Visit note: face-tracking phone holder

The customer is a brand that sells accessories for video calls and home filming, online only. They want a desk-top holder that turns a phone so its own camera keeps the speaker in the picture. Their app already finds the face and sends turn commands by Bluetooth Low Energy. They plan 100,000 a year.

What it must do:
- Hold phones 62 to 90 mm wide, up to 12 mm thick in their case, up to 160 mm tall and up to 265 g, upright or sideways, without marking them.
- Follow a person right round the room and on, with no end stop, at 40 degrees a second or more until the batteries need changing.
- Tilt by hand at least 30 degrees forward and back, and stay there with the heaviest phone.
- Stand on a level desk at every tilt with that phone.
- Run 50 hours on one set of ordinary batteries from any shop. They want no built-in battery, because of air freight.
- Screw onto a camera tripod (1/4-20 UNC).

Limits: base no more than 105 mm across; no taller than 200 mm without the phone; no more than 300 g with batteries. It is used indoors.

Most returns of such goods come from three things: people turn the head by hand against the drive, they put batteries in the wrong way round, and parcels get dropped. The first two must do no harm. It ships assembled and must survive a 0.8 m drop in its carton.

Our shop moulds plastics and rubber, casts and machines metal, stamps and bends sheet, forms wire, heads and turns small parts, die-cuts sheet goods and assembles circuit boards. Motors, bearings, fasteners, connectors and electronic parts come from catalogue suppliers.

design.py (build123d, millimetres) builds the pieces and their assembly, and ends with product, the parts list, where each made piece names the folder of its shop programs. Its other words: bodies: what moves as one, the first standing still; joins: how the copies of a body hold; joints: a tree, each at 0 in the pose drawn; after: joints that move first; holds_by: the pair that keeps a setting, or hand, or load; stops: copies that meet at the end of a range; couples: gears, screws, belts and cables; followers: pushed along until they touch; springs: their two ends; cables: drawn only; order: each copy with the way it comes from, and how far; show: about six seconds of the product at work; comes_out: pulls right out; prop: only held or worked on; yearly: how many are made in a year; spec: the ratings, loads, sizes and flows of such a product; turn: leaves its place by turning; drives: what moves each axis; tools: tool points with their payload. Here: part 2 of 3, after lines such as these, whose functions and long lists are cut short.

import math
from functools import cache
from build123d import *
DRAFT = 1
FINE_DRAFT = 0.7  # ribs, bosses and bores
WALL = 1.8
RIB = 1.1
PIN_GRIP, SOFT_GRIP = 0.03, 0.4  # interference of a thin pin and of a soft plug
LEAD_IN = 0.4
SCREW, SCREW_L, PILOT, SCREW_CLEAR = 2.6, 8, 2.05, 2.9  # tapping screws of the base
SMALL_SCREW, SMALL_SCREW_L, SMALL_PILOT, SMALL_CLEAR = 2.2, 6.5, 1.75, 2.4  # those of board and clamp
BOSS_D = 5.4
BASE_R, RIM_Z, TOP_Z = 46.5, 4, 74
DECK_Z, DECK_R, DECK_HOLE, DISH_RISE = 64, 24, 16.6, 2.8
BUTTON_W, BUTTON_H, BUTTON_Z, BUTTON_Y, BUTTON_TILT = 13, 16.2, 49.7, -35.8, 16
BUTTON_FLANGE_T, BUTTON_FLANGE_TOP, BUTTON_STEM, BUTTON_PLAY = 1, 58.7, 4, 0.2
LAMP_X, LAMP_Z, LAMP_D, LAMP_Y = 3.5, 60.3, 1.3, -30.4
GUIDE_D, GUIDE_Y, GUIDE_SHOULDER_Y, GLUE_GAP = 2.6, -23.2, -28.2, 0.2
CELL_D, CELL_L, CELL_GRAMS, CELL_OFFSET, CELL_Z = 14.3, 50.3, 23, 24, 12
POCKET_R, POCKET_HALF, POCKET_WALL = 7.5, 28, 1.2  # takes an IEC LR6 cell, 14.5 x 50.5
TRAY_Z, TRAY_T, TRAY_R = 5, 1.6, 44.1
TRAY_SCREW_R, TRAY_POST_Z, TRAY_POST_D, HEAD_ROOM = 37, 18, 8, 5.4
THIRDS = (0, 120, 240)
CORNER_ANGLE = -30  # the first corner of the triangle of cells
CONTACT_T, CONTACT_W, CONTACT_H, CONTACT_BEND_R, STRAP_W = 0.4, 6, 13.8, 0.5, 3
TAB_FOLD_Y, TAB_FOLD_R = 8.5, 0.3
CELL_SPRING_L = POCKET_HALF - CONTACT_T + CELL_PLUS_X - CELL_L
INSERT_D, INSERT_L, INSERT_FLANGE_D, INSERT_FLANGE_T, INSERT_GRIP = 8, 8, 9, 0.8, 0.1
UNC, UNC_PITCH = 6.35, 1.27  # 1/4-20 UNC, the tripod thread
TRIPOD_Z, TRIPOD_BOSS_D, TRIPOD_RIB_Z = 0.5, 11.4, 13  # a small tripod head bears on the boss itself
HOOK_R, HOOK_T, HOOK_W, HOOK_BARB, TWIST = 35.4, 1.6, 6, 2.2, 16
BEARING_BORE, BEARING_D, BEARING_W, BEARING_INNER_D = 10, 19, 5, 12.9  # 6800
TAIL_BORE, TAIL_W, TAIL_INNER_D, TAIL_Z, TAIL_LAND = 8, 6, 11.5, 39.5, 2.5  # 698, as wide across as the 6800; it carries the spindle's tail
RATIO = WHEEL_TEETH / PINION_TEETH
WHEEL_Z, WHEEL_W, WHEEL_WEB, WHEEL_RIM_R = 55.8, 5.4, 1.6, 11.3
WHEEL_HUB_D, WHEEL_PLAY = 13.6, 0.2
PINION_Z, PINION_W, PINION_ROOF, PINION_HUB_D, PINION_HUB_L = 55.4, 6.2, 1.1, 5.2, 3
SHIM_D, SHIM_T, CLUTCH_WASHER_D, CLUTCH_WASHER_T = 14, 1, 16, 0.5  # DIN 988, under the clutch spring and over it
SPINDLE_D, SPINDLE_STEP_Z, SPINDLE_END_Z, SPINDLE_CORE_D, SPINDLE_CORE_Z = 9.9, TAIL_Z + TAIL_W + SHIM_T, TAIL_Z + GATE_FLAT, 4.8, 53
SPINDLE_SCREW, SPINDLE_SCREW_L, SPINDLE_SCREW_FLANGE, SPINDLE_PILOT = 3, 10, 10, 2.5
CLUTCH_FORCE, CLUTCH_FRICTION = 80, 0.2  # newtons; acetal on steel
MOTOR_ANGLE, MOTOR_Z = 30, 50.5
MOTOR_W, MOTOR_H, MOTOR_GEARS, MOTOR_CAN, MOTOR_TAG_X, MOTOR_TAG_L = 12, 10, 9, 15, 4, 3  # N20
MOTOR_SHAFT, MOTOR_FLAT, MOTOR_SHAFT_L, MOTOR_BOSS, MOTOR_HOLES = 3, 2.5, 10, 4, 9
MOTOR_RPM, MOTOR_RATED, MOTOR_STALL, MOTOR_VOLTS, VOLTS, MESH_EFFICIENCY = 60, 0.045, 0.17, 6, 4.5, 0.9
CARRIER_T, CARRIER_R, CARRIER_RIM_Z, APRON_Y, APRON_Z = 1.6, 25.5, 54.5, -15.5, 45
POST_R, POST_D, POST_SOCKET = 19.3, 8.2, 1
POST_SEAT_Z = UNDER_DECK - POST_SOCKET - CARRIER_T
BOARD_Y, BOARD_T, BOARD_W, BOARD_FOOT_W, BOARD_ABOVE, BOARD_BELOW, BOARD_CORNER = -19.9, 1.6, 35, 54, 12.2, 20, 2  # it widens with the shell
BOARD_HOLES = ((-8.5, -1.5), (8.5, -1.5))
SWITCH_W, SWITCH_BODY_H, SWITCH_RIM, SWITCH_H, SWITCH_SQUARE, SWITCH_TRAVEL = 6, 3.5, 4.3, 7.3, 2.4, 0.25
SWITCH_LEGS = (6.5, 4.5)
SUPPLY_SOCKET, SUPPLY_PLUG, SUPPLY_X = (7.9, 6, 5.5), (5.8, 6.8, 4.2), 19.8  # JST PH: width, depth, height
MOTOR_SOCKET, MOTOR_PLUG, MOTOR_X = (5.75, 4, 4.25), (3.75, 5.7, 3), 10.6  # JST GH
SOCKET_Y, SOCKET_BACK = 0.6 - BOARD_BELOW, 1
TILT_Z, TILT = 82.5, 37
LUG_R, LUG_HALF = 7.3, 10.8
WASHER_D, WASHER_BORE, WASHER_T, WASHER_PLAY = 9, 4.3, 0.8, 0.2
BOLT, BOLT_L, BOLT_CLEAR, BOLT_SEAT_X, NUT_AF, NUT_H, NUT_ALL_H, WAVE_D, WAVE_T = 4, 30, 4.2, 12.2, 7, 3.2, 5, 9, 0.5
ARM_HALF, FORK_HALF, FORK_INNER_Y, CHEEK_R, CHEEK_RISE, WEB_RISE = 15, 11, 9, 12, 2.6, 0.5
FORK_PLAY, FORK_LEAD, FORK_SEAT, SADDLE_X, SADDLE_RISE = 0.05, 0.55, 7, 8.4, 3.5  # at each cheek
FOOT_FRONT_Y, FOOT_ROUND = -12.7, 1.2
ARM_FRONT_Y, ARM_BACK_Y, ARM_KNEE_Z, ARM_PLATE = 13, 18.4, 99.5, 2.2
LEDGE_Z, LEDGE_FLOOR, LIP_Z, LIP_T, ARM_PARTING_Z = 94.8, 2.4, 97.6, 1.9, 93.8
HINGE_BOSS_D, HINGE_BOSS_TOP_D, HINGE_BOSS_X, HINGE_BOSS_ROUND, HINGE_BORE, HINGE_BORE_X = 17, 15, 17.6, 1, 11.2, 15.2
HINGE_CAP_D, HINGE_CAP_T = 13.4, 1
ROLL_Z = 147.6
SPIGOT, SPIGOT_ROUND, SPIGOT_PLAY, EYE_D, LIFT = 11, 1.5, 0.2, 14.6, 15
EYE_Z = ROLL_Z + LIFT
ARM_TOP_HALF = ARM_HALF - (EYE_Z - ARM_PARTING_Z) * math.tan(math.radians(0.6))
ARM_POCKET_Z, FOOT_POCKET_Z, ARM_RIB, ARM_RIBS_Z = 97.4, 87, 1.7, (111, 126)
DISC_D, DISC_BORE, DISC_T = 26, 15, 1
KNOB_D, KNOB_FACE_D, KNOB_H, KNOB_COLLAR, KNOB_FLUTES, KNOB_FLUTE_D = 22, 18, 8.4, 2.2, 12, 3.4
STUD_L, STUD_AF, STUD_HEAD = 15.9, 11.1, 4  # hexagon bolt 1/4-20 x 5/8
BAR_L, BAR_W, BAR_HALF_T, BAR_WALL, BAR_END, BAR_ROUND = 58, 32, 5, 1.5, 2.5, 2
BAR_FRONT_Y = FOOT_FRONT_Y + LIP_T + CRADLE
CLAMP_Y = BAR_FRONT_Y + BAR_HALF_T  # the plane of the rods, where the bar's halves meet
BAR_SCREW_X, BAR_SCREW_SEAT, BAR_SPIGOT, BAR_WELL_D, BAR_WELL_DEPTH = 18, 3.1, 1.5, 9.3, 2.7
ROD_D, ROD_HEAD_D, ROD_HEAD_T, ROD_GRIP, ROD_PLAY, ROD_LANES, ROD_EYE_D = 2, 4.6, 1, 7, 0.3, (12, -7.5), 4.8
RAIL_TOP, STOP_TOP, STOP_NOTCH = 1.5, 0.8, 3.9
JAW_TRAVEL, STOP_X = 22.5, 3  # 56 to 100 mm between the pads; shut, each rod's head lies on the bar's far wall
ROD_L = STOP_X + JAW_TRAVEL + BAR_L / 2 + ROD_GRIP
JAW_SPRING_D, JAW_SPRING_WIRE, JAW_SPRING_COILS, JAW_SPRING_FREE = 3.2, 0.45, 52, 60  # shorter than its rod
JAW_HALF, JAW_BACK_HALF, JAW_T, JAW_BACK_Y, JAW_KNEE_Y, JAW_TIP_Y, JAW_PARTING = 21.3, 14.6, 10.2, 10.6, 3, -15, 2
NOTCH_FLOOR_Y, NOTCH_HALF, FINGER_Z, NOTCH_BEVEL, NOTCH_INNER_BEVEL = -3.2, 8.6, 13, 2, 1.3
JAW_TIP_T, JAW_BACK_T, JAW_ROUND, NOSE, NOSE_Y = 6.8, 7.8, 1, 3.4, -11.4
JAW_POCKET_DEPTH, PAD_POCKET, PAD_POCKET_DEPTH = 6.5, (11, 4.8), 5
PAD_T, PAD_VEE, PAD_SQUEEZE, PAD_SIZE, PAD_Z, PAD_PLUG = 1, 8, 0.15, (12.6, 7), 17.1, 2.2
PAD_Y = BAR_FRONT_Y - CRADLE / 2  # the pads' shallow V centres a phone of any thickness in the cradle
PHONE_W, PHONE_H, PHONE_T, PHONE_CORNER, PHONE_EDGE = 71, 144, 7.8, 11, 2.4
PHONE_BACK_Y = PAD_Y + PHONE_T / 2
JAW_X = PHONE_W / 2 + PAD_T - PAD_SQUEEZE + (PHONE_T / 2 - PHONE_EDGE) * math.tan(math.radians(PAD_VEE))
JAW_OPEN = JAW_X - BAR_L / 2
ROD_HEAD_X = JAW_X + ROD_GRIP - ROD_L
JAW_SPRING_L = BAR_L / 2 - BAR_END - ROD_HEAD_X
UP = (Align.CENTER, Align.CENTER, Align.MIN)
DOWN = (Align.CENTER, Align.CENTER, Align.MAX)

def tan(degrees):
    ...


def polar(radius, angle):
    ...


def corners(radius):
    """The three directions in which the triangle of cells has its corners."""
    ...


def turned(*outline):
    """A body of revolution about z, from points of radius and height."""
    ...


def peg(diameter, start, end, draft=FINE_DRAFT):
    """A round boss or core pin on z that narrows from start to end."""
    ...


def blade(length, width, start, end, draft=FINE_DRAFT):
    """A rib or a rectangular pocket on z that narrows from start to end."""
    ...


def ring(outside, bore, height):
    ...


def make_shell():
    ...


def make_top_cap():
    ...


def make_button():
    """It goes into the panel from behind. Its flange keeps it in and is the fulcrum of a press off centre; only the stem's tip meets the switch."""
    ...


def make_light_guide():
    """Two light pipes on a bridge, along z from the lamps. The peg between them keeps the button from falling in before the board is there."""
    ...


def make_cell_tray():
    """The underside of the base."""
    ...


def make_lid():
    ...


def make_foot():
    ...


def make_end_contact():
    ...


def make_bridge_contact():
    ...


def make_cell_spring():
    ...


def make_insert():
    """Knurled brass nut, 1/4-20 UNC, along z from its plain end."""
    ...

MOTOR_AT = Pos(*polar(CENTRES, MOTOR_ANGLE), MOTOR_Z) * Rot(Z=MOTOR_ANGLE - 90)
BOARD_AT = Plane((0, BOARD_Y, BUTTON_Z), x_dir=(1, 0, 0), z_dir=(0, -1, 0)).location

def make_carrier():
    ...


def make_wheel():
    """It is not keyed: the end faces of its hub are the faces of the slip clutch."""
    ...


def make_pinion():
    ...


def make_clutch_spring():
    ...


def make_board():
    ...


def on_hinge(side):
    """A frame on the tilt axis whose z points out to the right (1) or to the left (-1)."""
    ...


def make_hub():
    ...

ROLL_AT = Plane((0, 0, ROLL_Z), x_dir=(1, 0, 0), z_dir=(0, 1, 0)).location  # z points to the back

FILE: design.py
def fork_room():
    """The room between the cheeks and webs. Each cheek has a ramp up to the flat seat of its friction washer; two saddles land on the lug and line the bolt's holes up."""
    web, roof, low = TILT_Z + WEB_RISE, LEDGE_Z - LEDGE_FLOOR, TILT_Z - CHEEK_R - 2
    narrow, seat = FORK_INNER_Y - (roof - web) * tan(DRAFT), FORK_HALF + FORK_PLAY
    mouth, under, over = seat + FORK_LEAD, TILT_Z - FORK_SEAT / 2, TILT_Z + FORK_SEAT / 2
    with BuildPart() as saddles:
        with Locations((-SADDLE_X, 0), (SADDLE_X, 0)):
            add(blade(RIB + 0.3, 2 * CHEEK_R, roof, TILT_Z + SADDLE_RISE))
        with Locations(on_hinge(1), on_hinge(-1)):
            add(peg(2 * (LUG_R + 0.1), 0, LUG_HALF, DRAFT), mode=Mode.SUBTRACT)
    with BuildPart() as room:
        with BuildSketch(Plane.YZ):
            Polygon((-20, low), (20, low), (20, web), (FORK_INNER_Y, web), (narrow, roof), (-narrow, roof), (-FORK_INNER_Y, web), (-20, web), align=None)
        extrude(amount=ARM_HALF, both=True)
        add(blade(2 * mouth, 3 * ARM_HALF, low, roof + 1, DRAFT), mode=Mode.INTERSECT)
        for side in (-1, 1):
            with BuildSketch(Plane.XZ):
                Polygon(*[(side * x, z) for x, z in ((mouth, TILT_Z + CHEEK_RISE - CHEEK_R), (seat, under), (seat, over), (seat - 0.1, roof), (mouth, roof))], align=None)
            extrude(amount=WASHER_D / 2, both=True, mode=Mode.SUBTRACT)
        add(saddles.part, mode=Mode.SUBTRACT)
    return room.part


def keyhole(start, end, grow=0):
    """The slot for the clamp's spigot with the eye at its top, through the arm between two values of y."""
    with BuildPart() as hole:
        with Locations(ROLL_AT * Pos(0, (SPIGOT / 2 + grow - LIFT) / 2)):
            add(blade(SPIGOT + SPIGOT_PLAY + 2 * grow, SPIGOT / 2 + grow + LIFT, start, end))
        with Locations(ROLL_AT * Pos(0, -LIFT)):
            add(peg(EYE_D + 2 * grow, start, end))
    return hole.part


def arm_pocket_outline(y, low, high=None, grow=0):
    """A hollow in the arm's back, inside its two flanges; without a height it runs round the eye."""
    half = ARM_TOP_HALF - ARM_PLATE + grow
    with BuildSketch(Plane(ROLL_AT).offset(y)) as outline:
        with Locations((0, ROLL_Z - (high or EYE_Z))):
            Rectangle(2 * half, (high or EYE_Z) - low + grow, align=(Align.CENTER, Align.MIN))
            if not high:
                Circle(half)
    return outline.sketch


@cache
def make_arm():
    centre, top, back_y = (0, TILT_Z + CHEEK_RISE), EYE_Z + ARM_HALF, ARM_BACK_Y + 0.1
    floor, foot_floor, rims = ARM_FRONT_Y + ARM_PLATE, FORK_INNER_Y + ARM_PLATE, (SPIGOT + SPIGOT_PLAY + ARM_RIB) / 2
    with BuildPart() as pockets:  # the ribbed back
        extrude(arm_pocket_outline(back_y, ARM_POCKET_Z), amount=floor - back_y, taper=DRAFT)
        extrude(arm_pocket_outline(back_y, FOOT_POCKET_Z, LEDGE_Z - LEDGE_FLOOR), amount=foot_floor - back_y, taper=DRAFT)
        add(keyhole(floor, back_y, ARM_RIB + 0.1), mode=Mode.SUBTRACT)  # the rim that the knob bears on
        with Locations(*[ROLL_AT * Pos(x, ROLL_Z / 2) for x in (-rims, 0, rims)]):
            add(blade(ARM_RIB, ROLL_Z, foot_floor, back_y), mode=Mode.SUBTRACT)
        with Locations(*[ROLL_AT * Pos(0, ROLL_Z - z) for z in (*ARM_RIBS_Z, ROLL_Z)]):
            add(blade(2 * ARM_HALF, RIB + 0.2, floor, back_y), mode=Mode.SUBTRACT)
    with BuildPart() as boss:
        add(turned((0, BOLT_SEAT_X), (HINGE_BOSS_D / 2, BOLT_SEAT_X), (HINGE_BOSS_D / 2, ARM_HALF - 0.3), (HINGE_BOSS_TOP_D / 2, HINGE_BOSS_X), (0, HINGE_BOSS_X)))
        fillet(boss.faces().sort_by(Axis.Z)[-1].edges(), HINGE_BOSS_ROUND)
    with BuildPart() as arm:
        with BuildSketch(Plane.YZ) as side:
            with BuildLine():
                front, back = [(centre[0] + y, centre[1] + z) for y, z in (polar(CHEEK_R, 185), polar(CHEEK_R, -21))]
                ThreePointArc(front, (0, centre[1] - CHEEK_R), back)
                Polyline(back, (ARM_BACK_Y, ARM_KNEE_Z), (ARM_BACK_Y, top), (ARM_FRONT_Y, top), (ARM_FRONT_Y, LEDGE_Z), (FOOT_FRONT_Y + LIP_T, LEDGE_Z),
                         (FOOT_FRONT_Y + LIP_T - 0.3, LIP_Z), (FOOT_FRONT_Y + 0.1, LIP_Z), (FOOT_FRONT_Y, ARM_PARTING_Z), front)
            make_face()
            fillet([v for v in side.vertices() if abs(v.Y - LIP_Z) < 0.01], 0.6)
            fillet([v for v in side.vertices() if math.dist((v.X, v.Y), (ARM_FRONT_Y, LEDGE_Z)) < 0.01], 1.5)
        extrude(amount=ARM_HALF, both=True)
        fillet([e for e in arm.edges().filter_by(Axis.X, reverse=True) if e.center().Z < ARM_PARTING_Z], FOOT_ROUND)
        with BuildSketch(Plane.XZ):
            with BuildLine():
                low = (ARM_HALF - 0.25, centre[1] - CHEEK_R - 1)
                Polyline((ARM_TOP_HALF, EYE_Z), (ARM_HALF, ARM_PARTING_Z), low, (-low[0], low[1]), (-ARM_HALF, ARM_PARTING_Z), (-ARM_TOP_HALF, EYE_Z))
                ThreePointArc((-ARM_TOP_HALF, EYE_Z), (0, EYE_Z + ARM_TOP_HALF - 0.2), (ARM_TOP_HALF, EYE_Z))
            make_face()
        extrude(amount=2 * ARM_BACK_Y, both=True, mode=Mode.INTERSECT)
        with Locations(on_hinge(1), on_hinge(-1)):
            add(boss.part)
            Cylinder(BOLT_CLEAR / 2, HINGE_BOSS_X, align=UP, mode=Mode.SUBTRACT)
            add(peg(HINGE_BORE, HINGE_BOSS_X, HINGE_BORE_X, 0), mode=Mode.SUBTRACT)
        with Locations(on_hinge(1)):
            add(peg(WAVE_D + 0.6, HINGE_BORE_X, BOLT_SEAT_X, 0), mode=Mode.SUBTRACT)
        with BuildSketch(Plane(on_hinge(-1)).offset(BOLT_SEAT_X)):  # keys the M4 nut
            RegularPolygon(NUT_AF / 2 + 0.1, 6, major_radius=False)
        extrude(amount=HINGE_BORE_X - BOLT_SEAT_X, mode=Mode.SUBTRACT)
        add(fork_room(), mode=Mode.SUBTRACT)
        add(pockets.part, mode=Mode.SUBTRACT)
        add(keyhole(ARM_FRONT_Y, ARM_BACK_Y), mode=Mode.SUBTRACT)
    return arm.part


def make_hinge_cap():
    """Along z from the face of the arm's boss; its soft skirt presses into the boss, and a fingernail lifts it to set the friction."""
    with BuildPart() as cap:
        Cylinder(HINGE_CAP_D / 2, HINGE_CAP_T, align=UP)
        fillet(cap.faces().sort_by(Axis.Z)[-1].edges(), 0.4)
        skirt, depth = (HINGE_BORE + SOFT_GRIP) / 2, HINGE_BOSS_X - HINGE_BORE_X - 0.1
        add(turned((skirt - 1.25, 0), (skirt, 0), (skirt, 0.6 - depth), (skirt - 0.4, -depth), (skirt - 1.2, -depth)))
    return cap.part


def make_friction_disc():
    return ring(DISC_D, DISC_BORE, DISC_T)


def make_knob():
    """Moulded over the head of its bolt, along z from the face that bears on the arm."""
    with BuildPart() as knob:
        add(peg(KNOB_D, KNOB_COLLAR, KNOB_H, 3))
        chamfer(knob.faces().sort_by(Axis.Z)[-1].edges(), 0.6)
        with PolarLocations(KNOB_D / 2 + 0.3, KNOB_FLUTES, 180 / KNOB_FLUTES):
            add(peg(KNOB_FLUTE_D + 0.6, KNOB_H, KNOB_COLLAR, 3), mode=Mode.SUBTRACT)
        add(peg(KNOB_FACE_D + 0.2, KNOB_COLLAR, 0, 3))
        with Locations((0, 0, KNOB_COLLAR)):
            add(make_knob_bolt(), mode=Mode.SUBTRACT)
    return knob.part


# ---------------------------------------------------------------- clamp

LANES = [side * lane for lane in ROD_LANES for side in (-1, 1)]


def at_rod_ends(hand, diameter, past=0):
    """Round bodies through the bar's end walls where the rods leave, two in each end; hand: which way up they lie."""
    with BuildPart() as rounds:
        for turn in (0, 180):
            with BuildSketch(Plane.YZ.rotated((0, 0, turn)).offset(BAR_L / 2 - BAR_END - past)):
                with Locations(*[(hand * lane, 0) for lane in ROD_LANES]):
                    Circle(diameter / 2)
            extrude(amount=BAR_END + 2 * past)
    return rounds.part


@cache
def bar_half():
    """What the two halves of the bar share, along z from the plane of the rods."""
    floor, pitch = BAR_HALF_T - BAR_WALL, sum(ROD_LANES)
    inner = (BAR_L - 2 * BAR_END, BAR_W - 2 * BAR_WALL)
    with BuildPart() as ribs:
        with Locations(*[(0, y) for y in sorted({lane + side * pitch / 2 for lane in LANES for side in (-1, 1)})]):  # rails that keep each head in its lane
            add(blade(inner[0] + 1, RIB + 0.1, floor, RAIL_TOP))
        with GridLocations(2 * STOP_X - RIB, 0, 2, 1):  # stops that the springs pass and the heads meet
            add(blade(RIB, inner[1] + 1, floor, STOP_TOP))
        for turn in (0, 180):
            for start, end, diameter in ((0, STOP_X, STOP_NOTCH), (STOP_X, BAR_L / 2, ROD_HEAD_D + ROD_PLAY)):
                with BuildSketch(Plane.YZ.rotated((0, 0, turn)).offset(start)):
                    with Locations(*[(lane, 0) for lane in LANES]):
                        Circle(diameter / 2)
                extrude(amount=end - start, mode=Mode.SUBTRACT)
    with BuildPart() as half:
        add(blade(BAR_L, BAR_W, 0, BAR_HALF_T, DRAFT))
        fillet(half.faces().sort_by(Axis.Z)[-1].edges().filter_by(Axis.X), BAR_ROUND)
        add(blade(*inner, 0, floor, FINE_DRAFT), mode=Mode.SUBTRACT)
        add(ribs.part)
    return half.part


@cache
def make_bar():
    """The front half, with the well and the boss for the insert. Each rod slides in a closed eye, so that it stays in, with its spring, before the cover is on."""
    floor, seat = BAR_HALF_T - BAR_WALL, BAR_HALF_T - BAR_WELL_DEPTH
    with BuildPart() as bar:
        add(bar_half())
        add(at_rod_ends(1, ROD_EYE_D).split(Plane.XY, Keep.BOTTOM))
        add(blade(BAR_L - 2 * BAR_END, BAR_W, 0, -ROD_EYE_D, -FINE_DRAFT), mode=Mode.SUBTRACT)
        add(at_rod_ends(1, ROD_D + ROD_PLAY, 0.1), mode=Mode.SUBTRACT)
        add(peg(BAR_WELL_D + 2.6, floor, RAIL_TOP))
        add(peg(INSERT_D + 3.1, floor, -floor))
        with GridLocations(2 * BAR_SCREW_X, 0, 2, 1):
            add(peg(BOSS_D - 0.6, floor, -BAR_SPIGOT))
            add(peg(SMALL_PILOT + 0.1, -BAR_SPIGOT, floor + 0.5), mode=Mode.SUBTRACT)
        add(peg(BAR_WELL_D, BAR_HALF_T, seat), mode=Mode.SUBTRACT)
        Cylinder((INSERT_D - INSERT_GRIP) / 2, 2 * BAR_HALF_T, mode=Mode.SUBTRACT)
    return bar.part


@cache
def make_bar_cover():
    """The rear half with the square spigot; sockets locate it on the bar's bosses."""
    floor, seat, end = BAR_HALF_T - BAR_WALL, ARM_FRONT_Y - DISC_T - CLAMP_Y, ARM_BACK_Y - 0.6 - CLAMP_Y
    with BuildPart() as cover:
        add(bar_half())
        add(at_rod_ends(-1, ROD_EYE_D + 0.1, 0.1), mode=Mode.SUBTRACT)
        add(peg(DISC_D + 0.3, BAR_HALF_T, seat, 0), mode=Mode.SUBTRACT)
        with BuildSketch(Plane.XY.offset(seat)):
            RectangleRounded(SPIGOT, SPIGOT, SPIGOT_ROUND)
        extrude(amount=end - seat, taper=FINE_DRAFT)
        chamfer(cover.faces().sort_by(Axis.Z)[-1].edges(), LEAD_IN)
        Box(2 * STOP_X + 0.6, INSERT_D + 3.8, floor, align=UP, mode=Mode.SUBTRACT)  # room for the boss of the insert
        add(peg(INSERT_D + 0.3, floor, end), mode=Mode.SUBTRACT)
        with GridLocations(2 * BAR_SCREW_X, 0, 2, 1):
            add(peg(BOSS_D + 1.8, floor, 0.6))
            Cylinder(BOSS_D / 2 - 0.25, BAR_SPIGOT, align=UP, mode=Mode.SUBTRACT)
            Cylinder(SMALL_CLEAR / 2, BAR_HALF_T, align=UP, mode=Mode.SUBTRACT)
            add(peg(4.8, BAR_HALF_T, BAR_SCREW_SEAT), mode=Mode.SUBTRACT)
    return cover.part


def both_ways(half):
    """An outline from its upper half."""
    return [*half, *[(y, -z) for y, z in reversed(half)]]


def notch_bevel():
    """What bevels the notch between the fingers on the jaw's outer face; it runs out toward the tips."""
    slope = (JAW_T - JAW_TIP_T) / (JAW_KNEE_Y - JAW_TIP_Y - 1)
    face = Plane((JAW_T - JAW_KNEE_Y * slope, 0, 0), x_dir=(slope, 1, 0), z_dir=(1, -slope, 0))
    with BuildPart() as bevel:
        for height, grow in ((-NOTCH_BEVEL - 0.5, -0.5), (0.5, NOTCH_BEVEL + 0.5)):
            with BuildSketch(face.offset(height)):
                Polygon(*both_ways([(NOTCH_FLOOR_Y - 0.4 + grow, NOTCH_HALF + 0.7 * grow), (JAW_TIP_Y - 3, FINGER_Z + 0.5 + 0.3 * grow)]), align=None)
        loft(ruled=True)
    return bevel.part


def inner_bevel():
    """What bevels the floor of that notch on the jaw's inner face."""
    with BuildPart() as bevel:
        for x, grow in ((NOTCH_INNER_BEVEL + 0.3, -0.3), (-0.1, NOTCH_INNER_BEVEL + 0.1)):
            with BuildSketch(Plane.YZ.offset(x)):
                Polygon(*both_ways([(NOTCH_FLOOR_Y + grow, NOTCH_HALF - 0.4 + 0.7 * grow), (NOSE_Y + 0.5, FINGER_Z - 2.2)]), align=None)
        loft(ruled=True)
    return bevel.part


@cache
def make_jaw():
    """The right jaw, x from its inner face and z from the roll axis; turned over, it is the left one."""
    outline = both_ways([(JAW_BACK_Y, JAW_BACK_HALF), (JAW_KNEE_Y, JAW_HALF), (JAW_TIP_Y - 1, JAW_HALF), (JAW_TIP_Y - 1, FINGER_Z + 0.4), (NOTCH_FLOOR_Y, NOTCH_HALF)])
    beside_pad, under_pad = PAD_Y + PAD_POCKET[0] / 2 + 1.4, PAD_Z - PAD_POCKET[1] / 2 - 1.2
    pocket = both_ways([(JAW_BACK_Y - WALL, under_pad), (PAD_Y, under_pad), (PAD_Y, under_pad - 1.4), (NOTCH_FLOOR_Y + WALL + 0.4, NOTCH_HALF + 1.6)])
    with BuildPart() as jaw:
        with BuildSketch(Plane.YZ.offset(JAW_PARTING)) as side:
            Polygon(*outline, align=None)
            fillet([v for v in side.vertices() if v.X > JAW_TIP_Y], 2)
        extrude(amount=JAW_T, both=True, taper=DRAFT)
        with BuildSketch() as plan:
            Polygon((0, JAW_BACK_Y + 1), (0, NOSE_Y), (-NOSE, NOSE_Y - 0.1), (-NOSE, NOSE_Y - 1.2), (JAW_PARTING, JAW_TIP_Y), (JAW_TIP_T, JAW_TIP_Y + 0.3),
                    (JAW_T, JAW_KNEE_Y), (JAW_BACK_T, JAW_BACK_Y + 1), align=None)
            for x, radius in ((JAW_TIP_T, 1.6), (JAW_T, 12)):
                fillet([v for v in plan.vertices() if abs(v.X - x) < 0.01], radius)
        extrude(amount=JAW_HALF + 1, both=True, mode=Mode.INTERSECT)
        outer = [e for e in jaw.edges() if e.bounding_box().min.X > JAW_TIP_T - 2 and abs(e.center().Z) > JAW_BACK_HALF]
        tips = [e for e in jaw.edges() if e.bounding_box().max.Y < NOSE_Y - 1 and abs(e.center().Z) > JAW_HALF - 1 and e not in outer]
        fillet(outer + tips, JAW_ROUND)
        add(notch_bevel(), mode=Mode.SUBTRACT)
        add(inner_bevel(), mode=Mode.SUBTRACT)
        with BuildSketch(Plane.YZ):
            Polygon(*pocket, align=None)
        extrude(amount=JAW_POCKET_DEPTH, taper=DRAFT, mode=Mode.SUBTRACT)
        for up in (-1, 1):  # cores out each knee
            with BuildSketch(Plane.YZ):
                Polygon(*[(y, up * z) for y, z in ((beside_pad, under_pad + 1.4), (CLAMP_Y, under_pad + 1.4), (beside_pad, JAW_HALF - 2.2))][::up], align=None)
            extrude(amount=PAD_POCKET_DEPTH, taper=DRAFT, mode=Mode.SUBTRACT)
        with Locations(*[Plane.YZ.location * Pos(CLAMP_Y, lane) for lane in ROD_LANES]):
            add(peg(ROD_D + 2.8, JAW_POCKET_DEPTH + 1, 0))
            Cylinder((ROD_D - PIN_GRIP) / 2, ROD_GRIP, align=UP, mode=Mode.SUBTRACT)
            Cone(ROD_D / 2 + LEAD_IN, ROD_D / 2 - 0.1, LEAD_IN + 0.1, align=UP, mode=Mode.SUBTRACT)
        with Locations(*[Plane.YZ.location * Pos(PAD_Y, side * PAD_Z) for side in (-1, 1)]):
            add(blade(*PAD_POCKET, 0, PAD_POCKET_DEPTH), mode=Mode.SUBTRACT)
    return jaw.part


def make_pad():
    """Along z from the jaw's face; its plug presses into the finger."""
    half = PAD_SIZE[0] / 2
    edge = PAD_T + half * tan(PAD_VEE)
    with BuildPart() as pad:
        with BuildSketch(Plane.XZ):
            Polygon((-half, 0), (-half, -edge), (0, -PAD_T), (half, -edge), (half, 0), align=None)
        extrude(amount=PAD_SIZE[1] / 2, both=True)
        fillet(pad.edges().filter_by(Axis.Z), 0.8)
        add(blade(*[size + SOFT_GRIP for size in PAD_POCKET], 0, PAD_PLUG))
    return pad.part


def make_rod():
    """Along z from under its head; the tip is knurled."""
    with BuildPart() as rod:
        Cylinder(ROD_HEAD_D / 2, ROD_HEAD_T, align=DOWN)
        fillet(rod.faces().sort_by(Axis.Z)[0].edges(), 0.3)
        Cylinder(ROD_D / 2, ROD_L, align=UP)
        chamfer(rod.faces().sort_by(Axis.Z)[-1].edges(), 0.3)
    return rod.part


def make_jaw_spring():
    return ring(JAW_SPRING_D, JAW_SPRING_D - 2 * JAW_SPRING_WIRE, JAW_SPRING_L)


# ---------------------------------------------------------------- bought parts

def pan_head_screw(diameter, length, head, height, point):
    with BuildPart() as screw:
        tip = 0.1 * diameter if point > diameter / 2 else diameter / 2 - point
        add(turned((0, -length), (tip, -length), (diameter / 2, point - length), (diameter / 2, 0), (head / 2, 0), (head / 2, 0.55 * height), (0.34 * head, height), (0, height)))
        with Locations((0, 0, height)):
            Box(0.5 * head, 0.12 * head, height / 2, align=DOWN, mode=Mode.SUBTRACT)
            Box(0.12 * head, 0.5 * head, height / 2, align=DOWN, mode=Mode.SUBTRACT)
    return screw.part


def make_screw():
    return pan_head_screw(SCREW, SCREW_L, 4.9, 2.15, 2.1)


def make_small_screw():
    return pan_head_screw(SMALL_SCREW, SMALL_SCREW_L, 4.2, 1.8, 1.75)


def make_spindle_screw():
    """With a flange of its own, which bears on the lower bearing's inner ring."""
    flange = 0.8
    with BuildPart() as screw:
        with Locations((0, 0, flange)):
            add(pan_head_screw(SPINDLE_SCREW, SPINDLE_SCREW_L + flange, 5.6, 2.2, 2.4))
        Cylinder(SPINDLE_SCREW_FLANGE / 2, flange, align=UP)
    return screw.part


def make_shim():
    return ring(SHIM_D, TAIL_BORE + 0.1, SHIM_T)


def make_clutch_washer():
    return ring(CLUTCH_WASHER_D, BEARING_BORE + 0.1, CLUTCH_WASHER_T)


def make_motor_screw():
    return pan_head_screw(1.6, 3, 3.2, 1.3, 0.2)


def make_hinge_bolt():
    return pan_head_screw(BOLT, BOLT_L, 8, 3.1, 0.45)


def make_hinge_nut():
    with BuildPart() as nut:
        with BuildSketch():
            RegularPolygon(NUT_AF / 2, 6, major_radius=False)
            Circle(BOLT / 2, mode=Mode.SUBTRACT)
        extrude(amount=NUT_H)
        add(turned((BOLT / 2, NUT_H), (3.3, NUT_H), (3.3, NUT_ALL_H - 0.5), (2.8, NUT_ALL_H), (BOLT / 2, NUT_ALL_H)))  # the nylon ring's collar
    return nut.part


def make_wave_washer():
    return ring(WAVE_D, WASHER_BORE, WAVE_T)


def make_friction_washer():
    return ring(WASHER_D, WASHER_BORE, WASHER_T)


def make_knob_bolt():
    with BuildPart() as bolt:
        with BuildSketch():
            RegularPolygon(STUD_AF / 2, 6, major_radius=False)
        extrude(amount=STUD_HEAD)
        Cylinder(UNC / 2, STUD_L, align=DOWN)
        chamfer(bolt.faces().sort_by(Axis.Z)[0].edges(), 0.6)
    return bolt.part


def make_bearing_inner():
    return ring(BEARING_INNER_D, BEARING_BORE, BEARING_W)


def outer_ring(inner, width):
    """With its balls and seals."""
    bore, land = inner / 2 + 0.05, BEARING_D / 2 - 1.3
    return turned((bore, 0.3), (land, 0.3), (land, 0), (BEARING_D / 2, 0), (BEARING_D / 2, width), (land, width), (land, width - 0.3), (bore, width - 0.3))


def make_bearing_outer():
    return outer_ring(BEARING_INNER_D, BEARING_W)


def make_tail_bearing_inner():
    return ring(TAIL_INNER_D, TAIL_BORE, TAIL_W)


def make_tail_bearing_outer():
    return outer_ring(TAIL_INNER_D, TAIL_W)


def make_cell():
    with BuildPart() as cell:
        Cylinder(CELL_D / 2, CELL_L - 1.2, align=UP)
        chamfer(cell.edges().filter_by(GeomType.CIRCLE), 0.4)
        Cylinder(2.55, CELL_L, align=UP)
    return cell.part


def make_motor():
    with BuildPart() as motor:
        Box(MOTOR_W, MOTOR_H, 1.5, align=DOWN)  # front plate
        with Locations((0, 0, 1 - MOTOR_GEARS)):
            Box(MOTOR_W, MOTOR_H, 1, align=DOWN)
        with Locations((MOTOR_W / 2 - 1.1, 1.1 - MOTOR_H / 2, -0.5), (1.1 - MOTOR_W / 2, MOTOR_H / 2 - 1.1, -0.5)):
            Cylinder(1, MOTOR_GEARS - 1, align=DOWN)  # posts between the plates
        with Locations((-1.8, -1.8, 0.8 - MOTOR_GEARS)):
            Cylinder(2.9, 3.2, align=UP)  # a middle gear
        Cylinder(MOTOR_BOSS / 2, 0.8, align=UP)
        Cylinder(MOTOR_SHAFT / 2 + 0.03, 4, mode=Mode.SUBTRACT)
        with GridLocations(MOTOR_HOLES, 0, 2, 1):
            Cylinder(0.8, 4, mode=Mode.SUBTRACT)
        with BuildSketch(Plane.XY.offset(-MOTOR_GEARS)):
            Circle(MOTOR_W / 2)
            Rectangle(MOTOR_W + 1, MOTOR_H, mode=Mode.INTERSECT)
        extrude(amount=-MOTOR_CAN)
        with Locations((0, 0, -MOTOR_GEARS - MOTOR_CAN)):
            Cylinder(2.5, 1, align=DOWN)  # rear bearing
            with GridLocations(2 * MOTOR_TAG_X, 0, 2, 1):
                Box(0.4, 1.8, MOTOR_TAG_L, align=DOWN)
    return motor.part


def make_motor_shaft():
    with BuildPart() as shaft:
        with BuildSketch(Plane.XY.offset(-4.5)):
            Circle(3.3)
            with PolarLocations(3.5, 22):
                Rectangle(0.9, 0.5)  # teeth of the last gear
        extrude(amount=2.8)
        with Locations((0, 0, MOTOR_SHAFT_L)):
            Cylinder(MOTOR_SHAFT / 2, MOTOR_SHAFT_L + 4.5, align=DOWN)
        with Locations((0, MOTOR_FLAT - MOTOR_SHAFT / 2, 1)):
            Box(MOTOR_SHAFT, MOTOR_SHAFT, MOTOR_SHAFT_L, align=(Align.CENTER, Align.MIN, Align.MIN), mode=Mode.SUBTRACT)
    return shaft.part


def make_switch():
    with BuildPart() as body:
        Box(SWITCH_W, SWITCH_W, SWITCH_BODY_H, align=UP)
        with Locations((0, 0, SWITCH_BODY_H)):
            Cylinder(1.85, 2.6, mode=Mode.SUBTRACT)
        with Locations((0, 0, 1.3)):
            with GridLocations(*SWITCH_LEGS, 2, 2):
                Box(0.55, 0.7, 4.8, align=DOWN)
    return body.part


def make_switch_plunger():
    with BuildPart() as plunger:
        with Locations((0, 0, SWITCH_RIM)):
            Cylinder(1.75, SWITCH_RIM - SWITCH_BODY_H + 0.8, align=DOWN)
            Box(SWITCH_SQUARE, SWITCH_SQUARE, SWITCH_H - SWITCH_RIM, align=UP)
    return plunger.part


def plug(size, socket_size):
    """A two-way plug with its key rib, as it sits in its socket: the mouth lies at y = 0."""
    width, depth, height = size
    with BuildPart() as body:
        with Locations((0, socket_size[1] - SOCKET_BACK, (socket_size[2] - height) / 2)):
            Box(width, depth, height, align=(Align.CENTER, Align.MAX, Align.MIN))
            Box(1, depth, (socket_size[2] + height) / 2, align=(Align.CENTER, Align.MAX, Align.MIN))
    return body.part


def socket(size, plug_size):
    with BuildPart() as body:
        Box(*size, align=(Align.CENTER, Align.MIN, Align.MIN))
        add(plug((plug_size[0] - PIN_GRIP, *plug_size[1:]), size), mode=Mode.SUBTRACT)
    return body.part


def make_supply_socket():
    return socket(SUPPLY_SOCKET, SUPPLY_PLUG)


def make_supply_plug():
    return plug(SUPPLY_PLUG, SUPPLY_SOCKET)


def make_motor_socket():
    return socket(MOTOR_SOCKET, MOTOR_PLUG)


def make_motor_plug():
    return plug(MOTOR_PLUG, MOTOR_SOCKET)

def make_phone():
    """Along z from its back to its screen, y from its lower edge."""
    with BuildPart() as phone:
        with BuildSketch():
            RectangleRounded(PHONE_W, PHONE_H, PHONE_CORNER, align=(Align.CENTER, Align.MIN))
        extrude(amount=PHONE_T)
        fillet(phone.faces().filter_by(Axis.Z).edges(), PHONE_EDGE)
        with BuildSketch(Plane.XY.offset(PHONE_T)):  # the screen, with the notch for the camera
            with Locations((0, PHONE_H / 2)):
                RectangleRounded(PHONE_W - 7, PHONE_H - 7, PHONE_CORNER - 3.5)
            with Locations((0, PHONE_H - 3.5)):
                RectangleRounded(34, 10, 3.5, mode=Mode.SUBTRACT)
        extrude(amount=-0.2, mode=Mode.SUBTRACT)
        with BuildSketch(Plane.YZ.offset(PHONE_W / 2)):  # side key
            with Locations((104, PHONE_T / 2)):
                SlotOverall(17, 2.4)
        extrude(amount=0.6)
    return phone.part


# ---------------------------------------------------------------- places

def facing(origin, z_dir, x_dir=(1, 0, 0)):
    return Plane(origin, x_dir=x_dir, z_dir=z_dir).location


def from_below(x, y, z):
    return facing((x, y, z), (0, 0, -1))


def contact_at(turn, side):
    """On the end wall of a trough: side 1 is the cell's plus, -1 its minus."""
    return Rot(Z=turn) * facing((side * POCKET_HALF, -CELL_OFFSET, CELL_Z), (-side, 0, 0), (0, -side, 0))


def point(place, x=0, y=0, z=0):
    return list((place * Pos(x, y, z)).position)


FRONT, BACK = (0, -1, 0), (0, 1, 0)
ON_BOARD = BOARD_AT * Pos(0, 0, BOARD_T)
SUPPLY_AT, MOTOR_SOCKET_AT = ON_BOARD * Pos(SUPPLY_X, SOCKET_Y), ON_BOARD * Pos(MOTOR_X, SOCKET_Y)
JAWS = [Pos(0, 0, ROLL_Z) * Rot(Y=turn) for turn in (0, 180)]
RODS = [jaw * facing((ROD_HEAD_X, CLAMP_Y, lane), (1, 0, 0), BACK) for jaw in JAWS for lane in ROD_LANES]

if __name__ == "__main__":
    screw, small_screw, motor_screw, insert = make_screw(), make_small_screw(), make_motor_screw(), make_insert()
    cell, cell_spring, bridge, end_contact, foot = make_cell(), make_cell_spring(), make_bridge_contact(), make_end_contact(), make_foot()
    washer, hinge_cap, rod, jaw_spring, pad = make_friction_washer(), make_hinge_cap(), make_rod(), make_jaw_spring(), make_pad()
    assembly = Compound(children=[
        Location() * make_shell(),  # Shell-1
        Location() * make_top_cap(),  # Top cap-1
        facing((0, GUIDE_Y, LAMP_Z), FRONT) * make_light_guide(),  # Light guide-1
        Location() * make_button(),  # Button-1
        Location() * make_cell_tray(),  # Cell tray-1
        *[from_below(x, y, TRAY_POST_Z - TRAY_T) * screw for x, y in corners(TRAY_SCREW_R)],  # Screw
        Pos(0, 0, TRIPOD_Z) * insert,  # Insert-1
        *[contact_at(turn, 1) * bridge for turn in THIRDS[1:]],  # Bridge contact
        *[place * end_contact for place in (contact_at(THIRDS[0], 1), contact_at(THIRDS[1], -1))],  # End contact
        *[contact_at(turn, -1) * Pos(0, 0, CONTACT_T) * cell_spring for turn in THIRDS],  # Cell spring
        *[contact_at(turn, -1) * Pos(0, 0, CONTACT_T + CELL_SPRING_L) * cell for turn in THIRDS],  # Cell
        Location() * make_lid(),  # Lid-1
        *[Rot(Z=CORNER_ANGLE + turn) * foot for turn in THIRDS],  # Foot
        Pos(0, 0, DECK_Z) * make_bearing_outer(),  # Bearing outer ring-1
        Pos(0, 0, DECK_Z) * make_bearing_inner(),  # Bearing inner ring-1
        Location() * make_carrier(),  # Carrier-1
        *[from_below(x, y, POST_SEAT_Z) * screw for x, y in corners(POST_R)],  # Screw
        MOTOR_AT * make_motor(),  # Motor-1
        MOTOR_AT * make_motor_shaft(),  # Motor shaft-1
        *[MOTOR_AT * Pos(side * MOTOR_HOLES / 2, 0, CARRIER_T) * motor_screw for side in (-1, 1)],  # Motor screw
        MOTOR_AT * Pos(0, 0, PINION_Z - MOTOR_Z) * make_pinion(),  # Pinion-1
        Location() * make_wheel(),  # Wheel-1
        Pos(0, 0, WHEEL_Z - CLUTCH_WASHER_T) * make_clutch_washer(),  # Clutch washer-1
        Pos(0, 0, SPINDLE_STEP_Z) * make_clutch_spring(),  # Clutch spring-1
        Pos(0, 0, TAIL_Z + TAIL_W) * make_shim(),  # Shim-1
        Pos(0, 0, TAIL_Z) * make_tail_bearing_outer(),  # Tail bearing outer ring-1
        Pos(0, 0, TAIL_Z) * make_tail_bearing_inner(),  # Tail bearing inner ring-1
        from_below(0, 0, TAIL_Z) * make_spindle_screw(),  # Spindle screw-1
        BOARD_AT * make_board(),  # Board-1
        *[ON_BOARD * Pos(*hole) * small_screw for hole in BOARD_HOLES],  # Small screw
        ON_BOARD * make_switch(),  # Switch-1
        ON_BOARD * make_switch_plunger(),  # Switch plunger-1
        SUPPLY_AT * make_supply_socket(),  # Supply socket-1
        SUPPLY_AT * make_supply_plug(),  # Supply plug-1
        MOTOR_SOCKET_AT * make_motor_socket(),  # Motor socket-1
        MOTOR_SOCKET_AT * make_motor_plug(),  # Motor plug-1
        Location() * make_hub(),  # Hub-1
        *[on_hinge(side) * Pos(0, 0, FORK_HALF - WASHER_T) * washer for side in (1, -1)],  # Friction washer
        Location() * make_arm(),  # Arm-1
        on_hinge(1) * Pos(0, 0, BOLT_SEAT_X) * make_wave_washer(),  # Wave washer-1
        on_hinge(1) * Pos(0, 0, BOLT_SEAT_X + WAVE_T) * make_hinge_bolt(),  # Hinge bolt-1
        on_hinge(-1) * Pos(0, 0, BOLT_SEAT_X) * make_hinge_nut(),  # Hinge nut-1
        *[on_hinge(side) * Pos(0, 0, HINGE_BOSS_X) * hinge_cap for side in (1, -1)],  # Hinge cap
        ROLL_AT * Pos(0, 0, ARM_FRONT_Y - DISC_T) * make_friction_disc(),  # Friction disc-1
        ROLL_AT * Pos(0, 0, ARM_BACK_Y) * make_knob(),  # Knob-1
        ROLL_AT * Pos(0, 0, ARM_BACK_Y + KNOB_COLLAR) * make_knob_bolt(),  # Knob bolt-1
        facing((0, CLAMP_Y, ROLL_Z), FRONT) * make_bar(),  # Bar-1
        facing((0, CLAMP_Y, ROLL_Z), BACK) * make_bar_cover(),  # Bar cover-1
        facing((0, BAR_FRONT_Y + BAR_WELL_DEPTH - INSERT_FLANGE_T + INSERT_L, ROLL_Z), FRONT) * insert,  # Insert-2
        *[ROLL_AT * Pos(side * BAR_SCREW_X, 0, CLAMP_Y + BAR_SCREW_SEAT) * small_screw for side in (-1, 1)],  # Small screw
        *[jaw * Pos(JAW_X, 0) * make_jaw() for jaw in JAWS],  # Jaw
        *[jaw * facing((JAW_X, PAD_Y, side * PAD_Z), (1, 0, 0), BACK) * pad for jaw in JAWS for side in (1, -1)],  # Pad
        *[place * rod for place in RODS],  # Rod
        *[place * jaw_spring for place in RODS],  # Jaw spring
        facing((0, PHONE_BACK_Y, LEDGE_Z), FRONT) * make_phone(),  # Phone-1
    ])


def copies(name, *numbers):
    return [f"{name}-{n}" for n in numbers]


def made(folder, material, finish, **more):
    return {"folder": folder, "material": material, "finish": finish, **more}


def lead(colour, *way):
    return {"d": 1, "finish": f"{colour} plastic", "through": [["base", *stop] for stop in way]}


def plug_wire(place, size, socket_size, pitch, side):
    return point(place, side * pitch / 2, socket_size[1] - SOCKET_BACK - size[1], socket_size[2] / 2)


WHITE = "#f1f2f7 plastic"
GEARMOTOR = f"micro metal gear motor N20, {MOTOR_VOLTS} V, {MOTOR_RPM} rpm"
TACT_SWITCH = "tactile switch 6 x 6 x 7.3, through-hole, square head, 1.6 N"
DRIVE = RATIO * MESH_EFFICIENCY * VOLTS / MOTOR_VOLTS  # from the motor's rating to the pan axis, on three cells
PAN_SPEED = round(0.82 * MOTOR_RPM * 6 * VOLTS / MOTOR_VOLTS / RATIO)  # degrees a second, at 82% of the idle speed
CLUTCH_TORQUE = CLUTCH_FORCE * CLUTCH_FRICTION * (BEARING_INNER_D + WHEEL_HUB_D + 2 * BEARING_BORE) / 4000  # N m, from the wheel's two faces
KNOB_EASED, PHONE_OUT, RATED_PHONE_H, ROD_SLANT = 90, 80, 160, 3.5
PLUS_WIRE, MINUS_WIRE = [plug_wire(SUPPLY_AT, SUPPLY_PLUG, SUPPLY_SOCKET, 2, side) for side in (-1, 1)]
MOTOR_WIRES = [plug_wire(MOTOR_SOCKET_AT, MOTOR_PLUG, MOTOR_SOCKET, 1.25, side) for side in (-1, 1)]
MOTOR_TAGS = [point(MOTOR_AT, side * MOTOR_TAG_X, -0.9, 1 - MOTOR_GEARS - MOTOR_CAN - MOTOR_TAG_L) for side in (-1, 1)]
ON_TAB = (0, TAB_FOLD_Y + TAB_FOLD_R + CONTACT_T + 0.4, 2.5)  # where a lead is soldered
RISING, FALLING = [0, 0, 1], [0, 0, -1]
ROD_SIDES = ((1, 1), (2, 1), (3, -1), (4, -1))

product = {
    "name": "Face-tracking phone holder",
    "yearly": 100000,
    "pieces": {
        "Shell": made("shell", "ABS", WHITE),
        "Top cap": made("top_cap", "ABS", WHITE),
        "Light guide": made("light_guide", "PC", "clear"),
        "Button": made("button", "ABS", WHITE),
        "Cell tray": made("cell_tray", "ABS", WHITE),
        "Lid": made("lid", "ABS", WHITE),
        "Foot": made("foot", "rubber EPDM", "light grey rubber"),
        "Insert": made("insert", "brass C360", "brass", threads=[{"male": False, "d": UNC, "pitch": UNC_PITCH, "from": [0, 0, 0], "to": [0, 0, INSERT_L]}]),
        "Bridge contact": made("bridge_contact", "steel DC01", "nickel", set=True),
        "End contact": made("end_contact", "steel DC01", "nickel", set=True),
        "Cell spring": made("cell_spring", "spring steel", "nickel"),
        "Carrier": made("carrier", "ABS", WHITE),
        "Pinion": made("pinion", "PA6", "ivory plastic"),
        "Wheel": made("wheel", "acetal (POM)", "ivory plastic"),
        "Clutch spring": made("clutch_spring", "spring steel", "steel"),
        "Board": made("board", "FR4", "green"),
        "Hub": made("hub", "PC", WHITE),
        "Arm": made("arm", "PC", WHITE),
        "Hinge cap": made("hinge_cap", "TPE", WHITE),
        "Friction disc": made("friction_disc", "rubber EPDM", "light grey rubber"),
        "Knob": made("knob", "ABS", WHITE),
        "Bar": made("bar", "ABS", WHITE),
        "Bar cover": made("bar_cover", "ABS", WHITE),
        "Jaw": made("jaw", "ABS", WHITE),
        "Pad": made("pad", "silicone", "#e4e5ea rubber"),
        "Rod": made("rod", "bolt steel 23MnB4", "nickel"),
        "Jaw spring": made("jaw_spring", "spring steel", "steel"),
        "Screw": {"bought": f"TAPPING {SCREW}x{SCREW_L}"},
        "Small screw": {"bought": f"TAPPING {SMALL_SCREW}x{SMALL_SCREW_L}"},
        "Spindle screw": {"bought": f"washer-head tapping screw for plastics {SPINDLE_SCREW} x {SPINDLE_SCREW_L}, flange {SPINDLE_SCREW_FLANGE}", "material": "steel", "finish": "zinc steel", "grams": 1.3,
                          "threads": [{"male": True, "d": SPINDLE_SCREW, "pitch": -1.3, "from": [0, 0, 0], "to": [0, 0, -SPINDLE_SCREW_L]}]},
        "Shim": {"bought": f"shim ring {TAIL_BORE} x {SHIM_D} x {SHIM_T}, steel, DIN 988", "material": "steel strip, cold rolled", "finish": "steel", "grams": 0.8},
        "Clutch washer": {"bought": f"shim ring {BEARING_BORE} x {CLUTCH_WASHER_D} x {CLUTCH_WASHER_T}, steel, DIN 988", "material": "steel strip, cold rolled", "finish": "steel", "grams": 0.5},
        "Motor screw": {"bought": "ISO7045 M1.6x3"},  # 1.4 mm in the motor's plate, which allows 1.5; bought with a locking patch
        "Hinge bolt": {"bought": f"ISO7045 M{BOLT}x{BOLT_L}"},
        "Hinge nut": {"bought": f"ISO10511 M{BOLT}"},
        "Wave washer": {"bought": f"DIN137 M{BOLT}"},
        "Friction washer": {"bought": f"NYLON M{BOLT}"},  # plain, and fitted dry: both of its faces hold the tilt by friction
        "Knob bolt": {"bought": "hexagon bolt 1/4-20 UNC x 5/8", "material": "steel", "finish": "zinc steel", "grams": 6.5,
                      "threads": [{"male": True, "d": UNC, "pitch": UNC_PITCH, "from": [0, 0, 0], "to": [0, 0, -STUD_L]}]},
        "Bearing outer ring": {"bought": "BEARING 6800"},
        "Bearing inner ring": {"bought": "BEARING 6800"},
        "Tail bearing outer ring": {"bought": "BEARING 698"},
        "Tail bearing inner ring": {"bought": "BEARING 698"},
        "Cell": {"bought": "CELL AA", "grams": CELL_GRAMS},
        "Motor": {"bought": GEARMOTOR, "material": "steel", "finish": "zinc steel", "grams": 8.5,
                  "threads": [{"male": False, "d": 1.6, "pitch": 0.35, "from": [x, 0, 0], "to": [x, 0, -1.5]} for x in (-MOTOR_HOLES / 2, MOTOR_HOLES / 2)]},
        "Motor shaft": {"bought": GEARMOTOR, "material": "steel", "finish": "steel", "grams": 1.5},
        "Switch": {"bought": TACT_SWITCH, "material": "pa6", "finish": "black plastic", "grams": 0.25},
        "Switch plunger": {"bought": TACT_SWITCH, "material": "pom", "finish": "grey plastic", "grams": 0.055},
        "Supply socket": {"bought": "JST PH socket S2B-PH-SM4-TB, 2 A", "material": "pa6", "finish": "ivory plastic", "grams": 0.3},
        "Supply plug": {"bought": "JST PH plug PHR-2, 2 A", "material": "pa6", "finish": "white plastic", "grams": 0.15},
        "Motor socket": {"bought": "JST GH socket SM02B-GHS-TB, 1 A", "material": "pa6", "finish": "ivory plastic", "grams": 0.12},
        "Motor plug": {"bought": "JST GH plug GHR-02V-S, 1 A", "material": "pa6", "finish": "white plastic", "grams": 0.06},
        "Phone": {"bought": "smartphone 71 x 144 x 7.8", "material": "glass", "finish": "black", "grams": 174, "prop": True},
    },
    "bodies": {
        "base": ["Shell-1"],
        "button": ["Button-1"],
        "plunger": ["Switch plunger-1"],
        "pinion": ["Pinion-1", "Motor shaft-1"],
        "wheel": ["Wheel-1"],
        "hub": ["Hub-1", "Bearing inner ring-1", "Clutch washer-1", "Clutch spring-1", "Shim-1", "Tail bearing inner ring-1", "Spindle screw-1", *copies("Friction washer", 1, 2)],
        "arm": ["Arm-1", "Hinge bolt-1", "Hinge nut-1", "Wave washer-1", *copies("Hinge cap", 1, 2)],
        "clamp": ["Bar-1", "Bar cover-1", "Friction disc-1", "Insert-2", *copies("Small screw", 3, 4), *copies("Jaw spring", 1, 2, 3, 4)],
        "knob": ["Knob-1", "Knob bolt-1"],
        "right jaw": ["Jaw-1", *copies("Pad", 1, 2), *copies("Rod", 1, 2)],
        "left jaw": ["Jaw-2", *copies("Pad", 3, 4), *copies("Rod", 3, 4)],
        "phone": ["Phone-1"],
    },
    "joins": [
        ["Light guide-1", "Top cap-1", "glue"],
        ["Bearing outer ring-1", "Top cap-1", "press"],
        ["Bearing inner ring-1", "Hub-1", "press"],
        ["Tail bearing outer ring-1", "Carrier-1", "press"],
        ["Tail bearing inner ring-1", "Hub-1", "press"],
        *[[washer, "Hub-1", "press"] for washer in copies("Friction washer", 1, 2)],
        ["Pinion-1", "Motor shaft-1", "press"],
        ["Insert-1", "Cell tray-1", "press"],  # both knurled inserts are set hot
        ["Insert-2", "Bar-1", "press"],
        *[[contact, "Cell tray-1", "stake"] for contact in copies("Bridge contact", 1, 2) + copies("End contact", 1, 2)],  # their tabs are folded over
        ["Cell spring-1", "Bridge contact-2", "solder"],
        ["Cell spring-2", "End contact-2", "solder"],
        ["Cell spring-3", "Bridge contact-1", "solder"],
        ["Lid-1", "Cell tray-1", "snap"],  # a twist lock: three hooks, each with a detent
        *[[foot, "Lid-1", "glue"] for foot in copies("Foot", 1, 2, 3)],  # self-adhesive, as is the friction disc
        *[[part, "Board-1", "solder"] for part in ("Switch-1", "Supply socket-1", "Motor socket-1")],
        ["Supply plug-1", "Supply socket-1", "press"],  # both plugs click in by the catch that they are sold with
        ["Motor plug-1", "Motor socket-1", "press"],
        *[[cap, "Arm-1", "press"] for cap in copies("Hinge cap", 1, 2)],
        ["Friction disc-1", "Bar cover-1", "glue"],
        ["Knob-1", "Knob bolt-1", "overmould"],
        *[[f"{part}-{n}", f"Jaw-{(n + 1) // 2}", "press"] for part in ("Rod", "Pad") for n in (1, 2, 3, 4)],  # the rods' knurls are set hot
    ],
    "joints": [
        # The motor turns the wheel, and the wheel turns the hub, whose spindle runs in the two bearings, through the clutch.
        {"name": "pan", "type": "hinge", "on": "base", "moves": "wheel", "at": [0, 0, TOP_Z], "axis": [0, 0, 1]},
        # The clutch slips at about 0.19 N m, over the drive's rating and under half of what the stalled motor would give; it spares the gears when a hand turns the head.
        {"name": "clutch", "type": "hinge", "on": "wheel", "moves": "hub", "at": [0, 0, WHEEL_Z], "axis": [0, 0, 1], "holds_by": ["Clutch washer-1", "Wheel-1"]},
        {"name": "motor", "type": "hinge", "on": "base", "moves": "pinion", "at": point(MOTOR_AT), "axis": [0, 0, 1]},
        {"name": "button", "type": "slide", "on": "base", "moves": "button", "at": [0, BUTTON_Y, BUTTON_Z], "axis": [0, 1, 0], "range": [0, BUTTON_PLAY + SWITCH_TRAVEL]},
        {"name": "plunger", "type": "slide", "on": "base", "moves": "plunger", "at": point(ON_BOARD, z=SWITCH_H), "axis": [0, 1, 0], "range": [0, SWITCH_TRAVEL]},
        # The bolt is drawn into its lock nut until the hinge slips at 0.5 N m, three times the moment of the rated phone at full tilt.
        {"name": "tilt", "type": "hinge", "on": "hub", "moves": "arm", "at": [0, 0, TILT_Z], "axis": [1, 0, 0], "range": [-TILT, TILT], "holds_by": ["Friction washer-1", "Arm-1"]},
        # To change the format, the knob is eased, the clamp lifted into the eye, turned a quarter and let down into the slot again, which keys it level.
        # With a phone over 79 mm wide it is clamped up to 9 mm higher in the slot, so that the lower jaw stays off the ledge.
        # In the eye it has no stop: the range is what the ledge leaves to a phone
        {"name": "roll", "type": "turn-slide", "on": "arm", "moves": "clamp", "at": [0, CLAMP_Y, ROLL_Z], "axis": [0, 0, 1], "about": [0, 1, 0],
         "range": {"slide": [0, LIFT], "turn": [-120, 120]}, "after": {"knob": KNOB_EASED, "roll.slide": LIFT}, "holds_by": ["Friction disc-1", "Arm-1"]},
        {"name": "knob", "type": "screw", "on": "clamp", "moves": "knob", "at": [0, ARM_BACK_Y, ROLL_Z], "axis": [0, 1, 0], "pitch": UNC_PITCH, "range": [0, 2340], "comes_out": True},
        *[{"name": name, "type": "slide", "on": "clamp", "moves": name, "at": [side * JAW_X, CLAMP_Y, ROLL_Z], "axis": [side, 0, 0], "range": [-JAW_OPEN, JAW_TRAVEL - JAW_OPEN], "after": {"phone": PHONE_OUT}}
          for name, side in (("right jaw", 1), ("left jaw", -1))],
        # A hand pulls the jaws apart and lays the phone in from the front
        {"name": "phone", "type": "slide", "on": "clamp", "moves": "phone", "at": [0, PHONE_BACK_Y, ROLL_Z], "axis": [0, 0, 1], "range": [0, PHONE_OUT], "comes_out": True, "holds_by": ["Pad-1", "Phone-1"]},
    ],
    "stops": [
        {"joint": "button", "at": 0, "between": ["Button-1", "Top cap-1"]},
        *[{"joint": "roll.slide", "at": end, "between": ["Bar cover-1", "Arm-1"]} for end in (0, LIFT)],
        *[{"joint": "tilt", "at": side * TILT, "between": ["Arm-1", "Hub-1"]} for side in (-1, 1)],
        *[stop for name, jaw, rod in (("right jaw", "Jaw-1", "Rod-1"), ("left jaw", "Jaw-2", "Rod-3"))
          for stop in ({"joint": name, "at": -JAW_OPEN, "between": [jaw, "Bar-1"]}, {"joint": name, "at": JAW_TRAVEL - JAW_OPEN, "between": [rod, "Bar-1"]})],
    ],
    "couples": [{"follows": "motor", "drive": "pan", "ratio": -RATIO, "between": ["Pinion-1", "Wheel-1"]}],
    "followers": [{"joint": "plunger", "between": ["Switch plunger-1", "Button-1"], "toward": -1}],
    "drives": [{"joint": "pan", "by": ["Motor-1", "Motor shaft-1"], "rated": round(MOTOR_RATED * DRIVE, 2), "peak": round(min(MOTOR_STALL * DRIVE, CLUTCH_TORQUE), 2), "speed": PAN_SPEED, "brake": False}],
    "tools": [{"on": "Bar-1", "at": [0, PAD_Y, LEDGE_Z + RATED_PHONE_H / 2], "payload_kg": 0.265}],
    "springs": [{"copy": f"Jaw spring-{n + 1}", "from": ["right jaw" if n < 2 else "left jaw", point(place)], "to": ["clamp", point(place, z=JAW_SPRING_L)]} for n, place in enumerate(RODS)],
    # Cells, 4.5 V, 0.35 A at most: end contacts -> red and black leads -> J1 -> reverse-cell switch Q1 -> resetting fuse F1 (0.5 A) -> motor bridge Q2 to Q5 and regulator U2.
    # 3.3 V, 20 mA, from U2: Bluetooth controller U1, lamps D1 and D2, button SW1 (held for 2 s: on or off; a short press stops the turning, and U1 opens the bridge).
    # Pan motor, 0.3 A stalled: bridge Q2 to Q5 (4 A MOSFETs; Q6 and Q7 lock a leg's upper switch off while its lower one is on; both lower ones brake) -> J2 -> blue and white leads -> the motor's tags. The phone's camera is the only sensor; no lead crosses a joint.
    "cables": [
        # The two supply leads have a loop each, so that the tray can hang beside the shell while the plug is put in.
        lead("red", (point(contact_at(0, 1), *ON_TAB), [-1, 0, 0]), ([10, -28, 21.5], [-1, -0.1, 0]), ([-12, -27, 22], [-1, 0, 0]), ([-17, -31.5, 22.5], [0, -1, 0]),
             ([-12, -36, 23], [1, 0, 0]), ([10, -35.5, 23.5], [1, 0, 0]), ([SUPPLY_X - 1, -29.5, 23.7], [0, 1, 0]), (PLUS_WIRE, RISING)),
        lead("black", (point(contact_at(120, -1), *ON_TAB), [-0.5, 0.87, 0]), ([27, 6, 23], [-0.2, 1, 0]), ([14, 27, 23], [-1, 0, 0]), ([0, 12, 19], [0, -1, -0.2]),
             ([16, -9, 20], [0.6, -1, 0.3]), ([SUPPLY_X + 1, -19, 23.2], [0, -1, 0.2]), (MINUS_WIRE, RISING)),
        lead("blue", (MOTOR_WIRES[0], FALLING), ([MOTOR_X - 0.7, -18, 22.8], [0, 1, 0]), ([5, 5, 24], [0.2, 1, 0]), (MOTOR_TAGS[0], [0.87, 0.5, 0])),
        lead("white", (MOTOR_WIRES[1], FALLING), ([MOTOR_X + 0.7, -18, 22.8], [0, 1, 0]), ([11, -2, 24], [0.2, 1, 0]), (MOTOR_TAGS[1], [0.87, 0.5, 0])),
    ],
    # The leads are soldered to tabs and tags on the bench, and the supply plug goes in while the tray hangs on them
    "order": [
        {"put": ["Shell-1"]},
        {"group": "cap", "steps": [
            {"put": ["Top cap-1"]},
            {"put": ["Bearing outer ring-1", "Bearing inner ring-1"], "from": FALLING, "travel": 40},
            {"put": ["Button-1"], "path": [[0, 12, 0], [0, 0, -30]]},
            {"put": ["Light guide-1"], "path": [[0, 4, 0], [0, 0, -30]]},
            {"put": ["Hub-1"], "from": RISING, "travel": 30}]},
        {"put": ["@cap"], "from": RISING, "travel": 45},
        *[{"put": [part], "from": FALLING, "travel": 70} for part in ("Wheel-1", "Clutch washer-1", "Clutch spring-1", "Shim-1")],
        {"group": "board", "steps": [
            {"put": ["Board-1"]},
            {"put": ["Switch-1", "Switch plunger-1"], "from": FRONT, "travel": 15},
            {"put": ["Supply socket-1", "Motor socket-1"], "from": FRONT, "travel": 15}]},
        {"group": "drive", "steps": [
            {"put": ["Carrier-1"]},
            {"put": ["Tail bearing outer ring-1", "Tail bearing inner ring-1"], "from": RISING, "travel": 30},
            {"put": ["Motor-1", "Motor shaft-1"], "from": FALLING, "travel": 25},
            {"put": copies("Motor screw", 1, 2), "from": RISING, "travel": 20},
            {"put": ["Pinion-1"], "from": RISING, "travel": 15},
            {"put": ["@board"], "from": FRONT, "travel": 20},
            {"put": copies("Small screw", 1, 2), "from": FRONT, "travel": 20},
            {"put": ["Motor plug-1"], "from": FALLING, "travel": 15}]},
        {"put": ["@drive"], "from": FALLING, "travel": 70},
        {"put": ["Spindle screw-1"], "from": FALLING, "travel": 70},
        {"put": copies("Screw", 4, 5, 6), "from": FALLING, "travel": 70},
        {"put": ["Supply plug-1"], "from": FALLING, "travel": 40},
        *[{"group": f"contact {n}", "steps": [{"put": [contact]}, {"put": [f"Cell spring-{n}"], "from": [*polar(1, turn), 0], "travel": 10}]}
          for n, contact, turn in zip((1, 2, 3), ("Bridge contact-2", "End contact-2", "Bridge contact-1"), THIRDS)],
        {"group": "tray", "steps": [
            {"put": ["Cell tray-1"]},
            {"put": ["Insert-1"], "from": RISING, "travel": 25},
            *[{"put": [part], "from": FALLING, "travel": 25} for part in ("End contact-1", "@contact 1", "@contact 2", "@contact 3")]]},
        {"put": ["@tray"], "from": FALLING, "travel": 30},
        {"put": copies("Screw", 1, 2, 3), "from": FALLING, "travel": 30},
        {"put": copies("Cell", 1, 2, 3), "from": FALLING, "travel": 25},
        {"put": ["Lid-1"], "turn": {"at": [0, 0, 0], "axis": [0, 0, 1], "angle": -TWIST}, "from": FALLING, "travel": 15},
        {"put": copies("Foot", 1, 2, 3), "from": FALLING, "travel": 10},
        {"put": ["Friction washer-1"], "from": [1, 0, 0], "travel": 20},
        {"put": ["Friction washer-2"], "from": [-1, 0, 0], "travel": 20},
        {"put": ["Arm-1"], "from": RISING, "travel": 25},
        {"put": ["Hinge nut-1"], "from": [-1, 0, 0], "travel": 15},
        {"put": ["Wave washer-1"], "from": [1, 0, 0], "travel": 15},
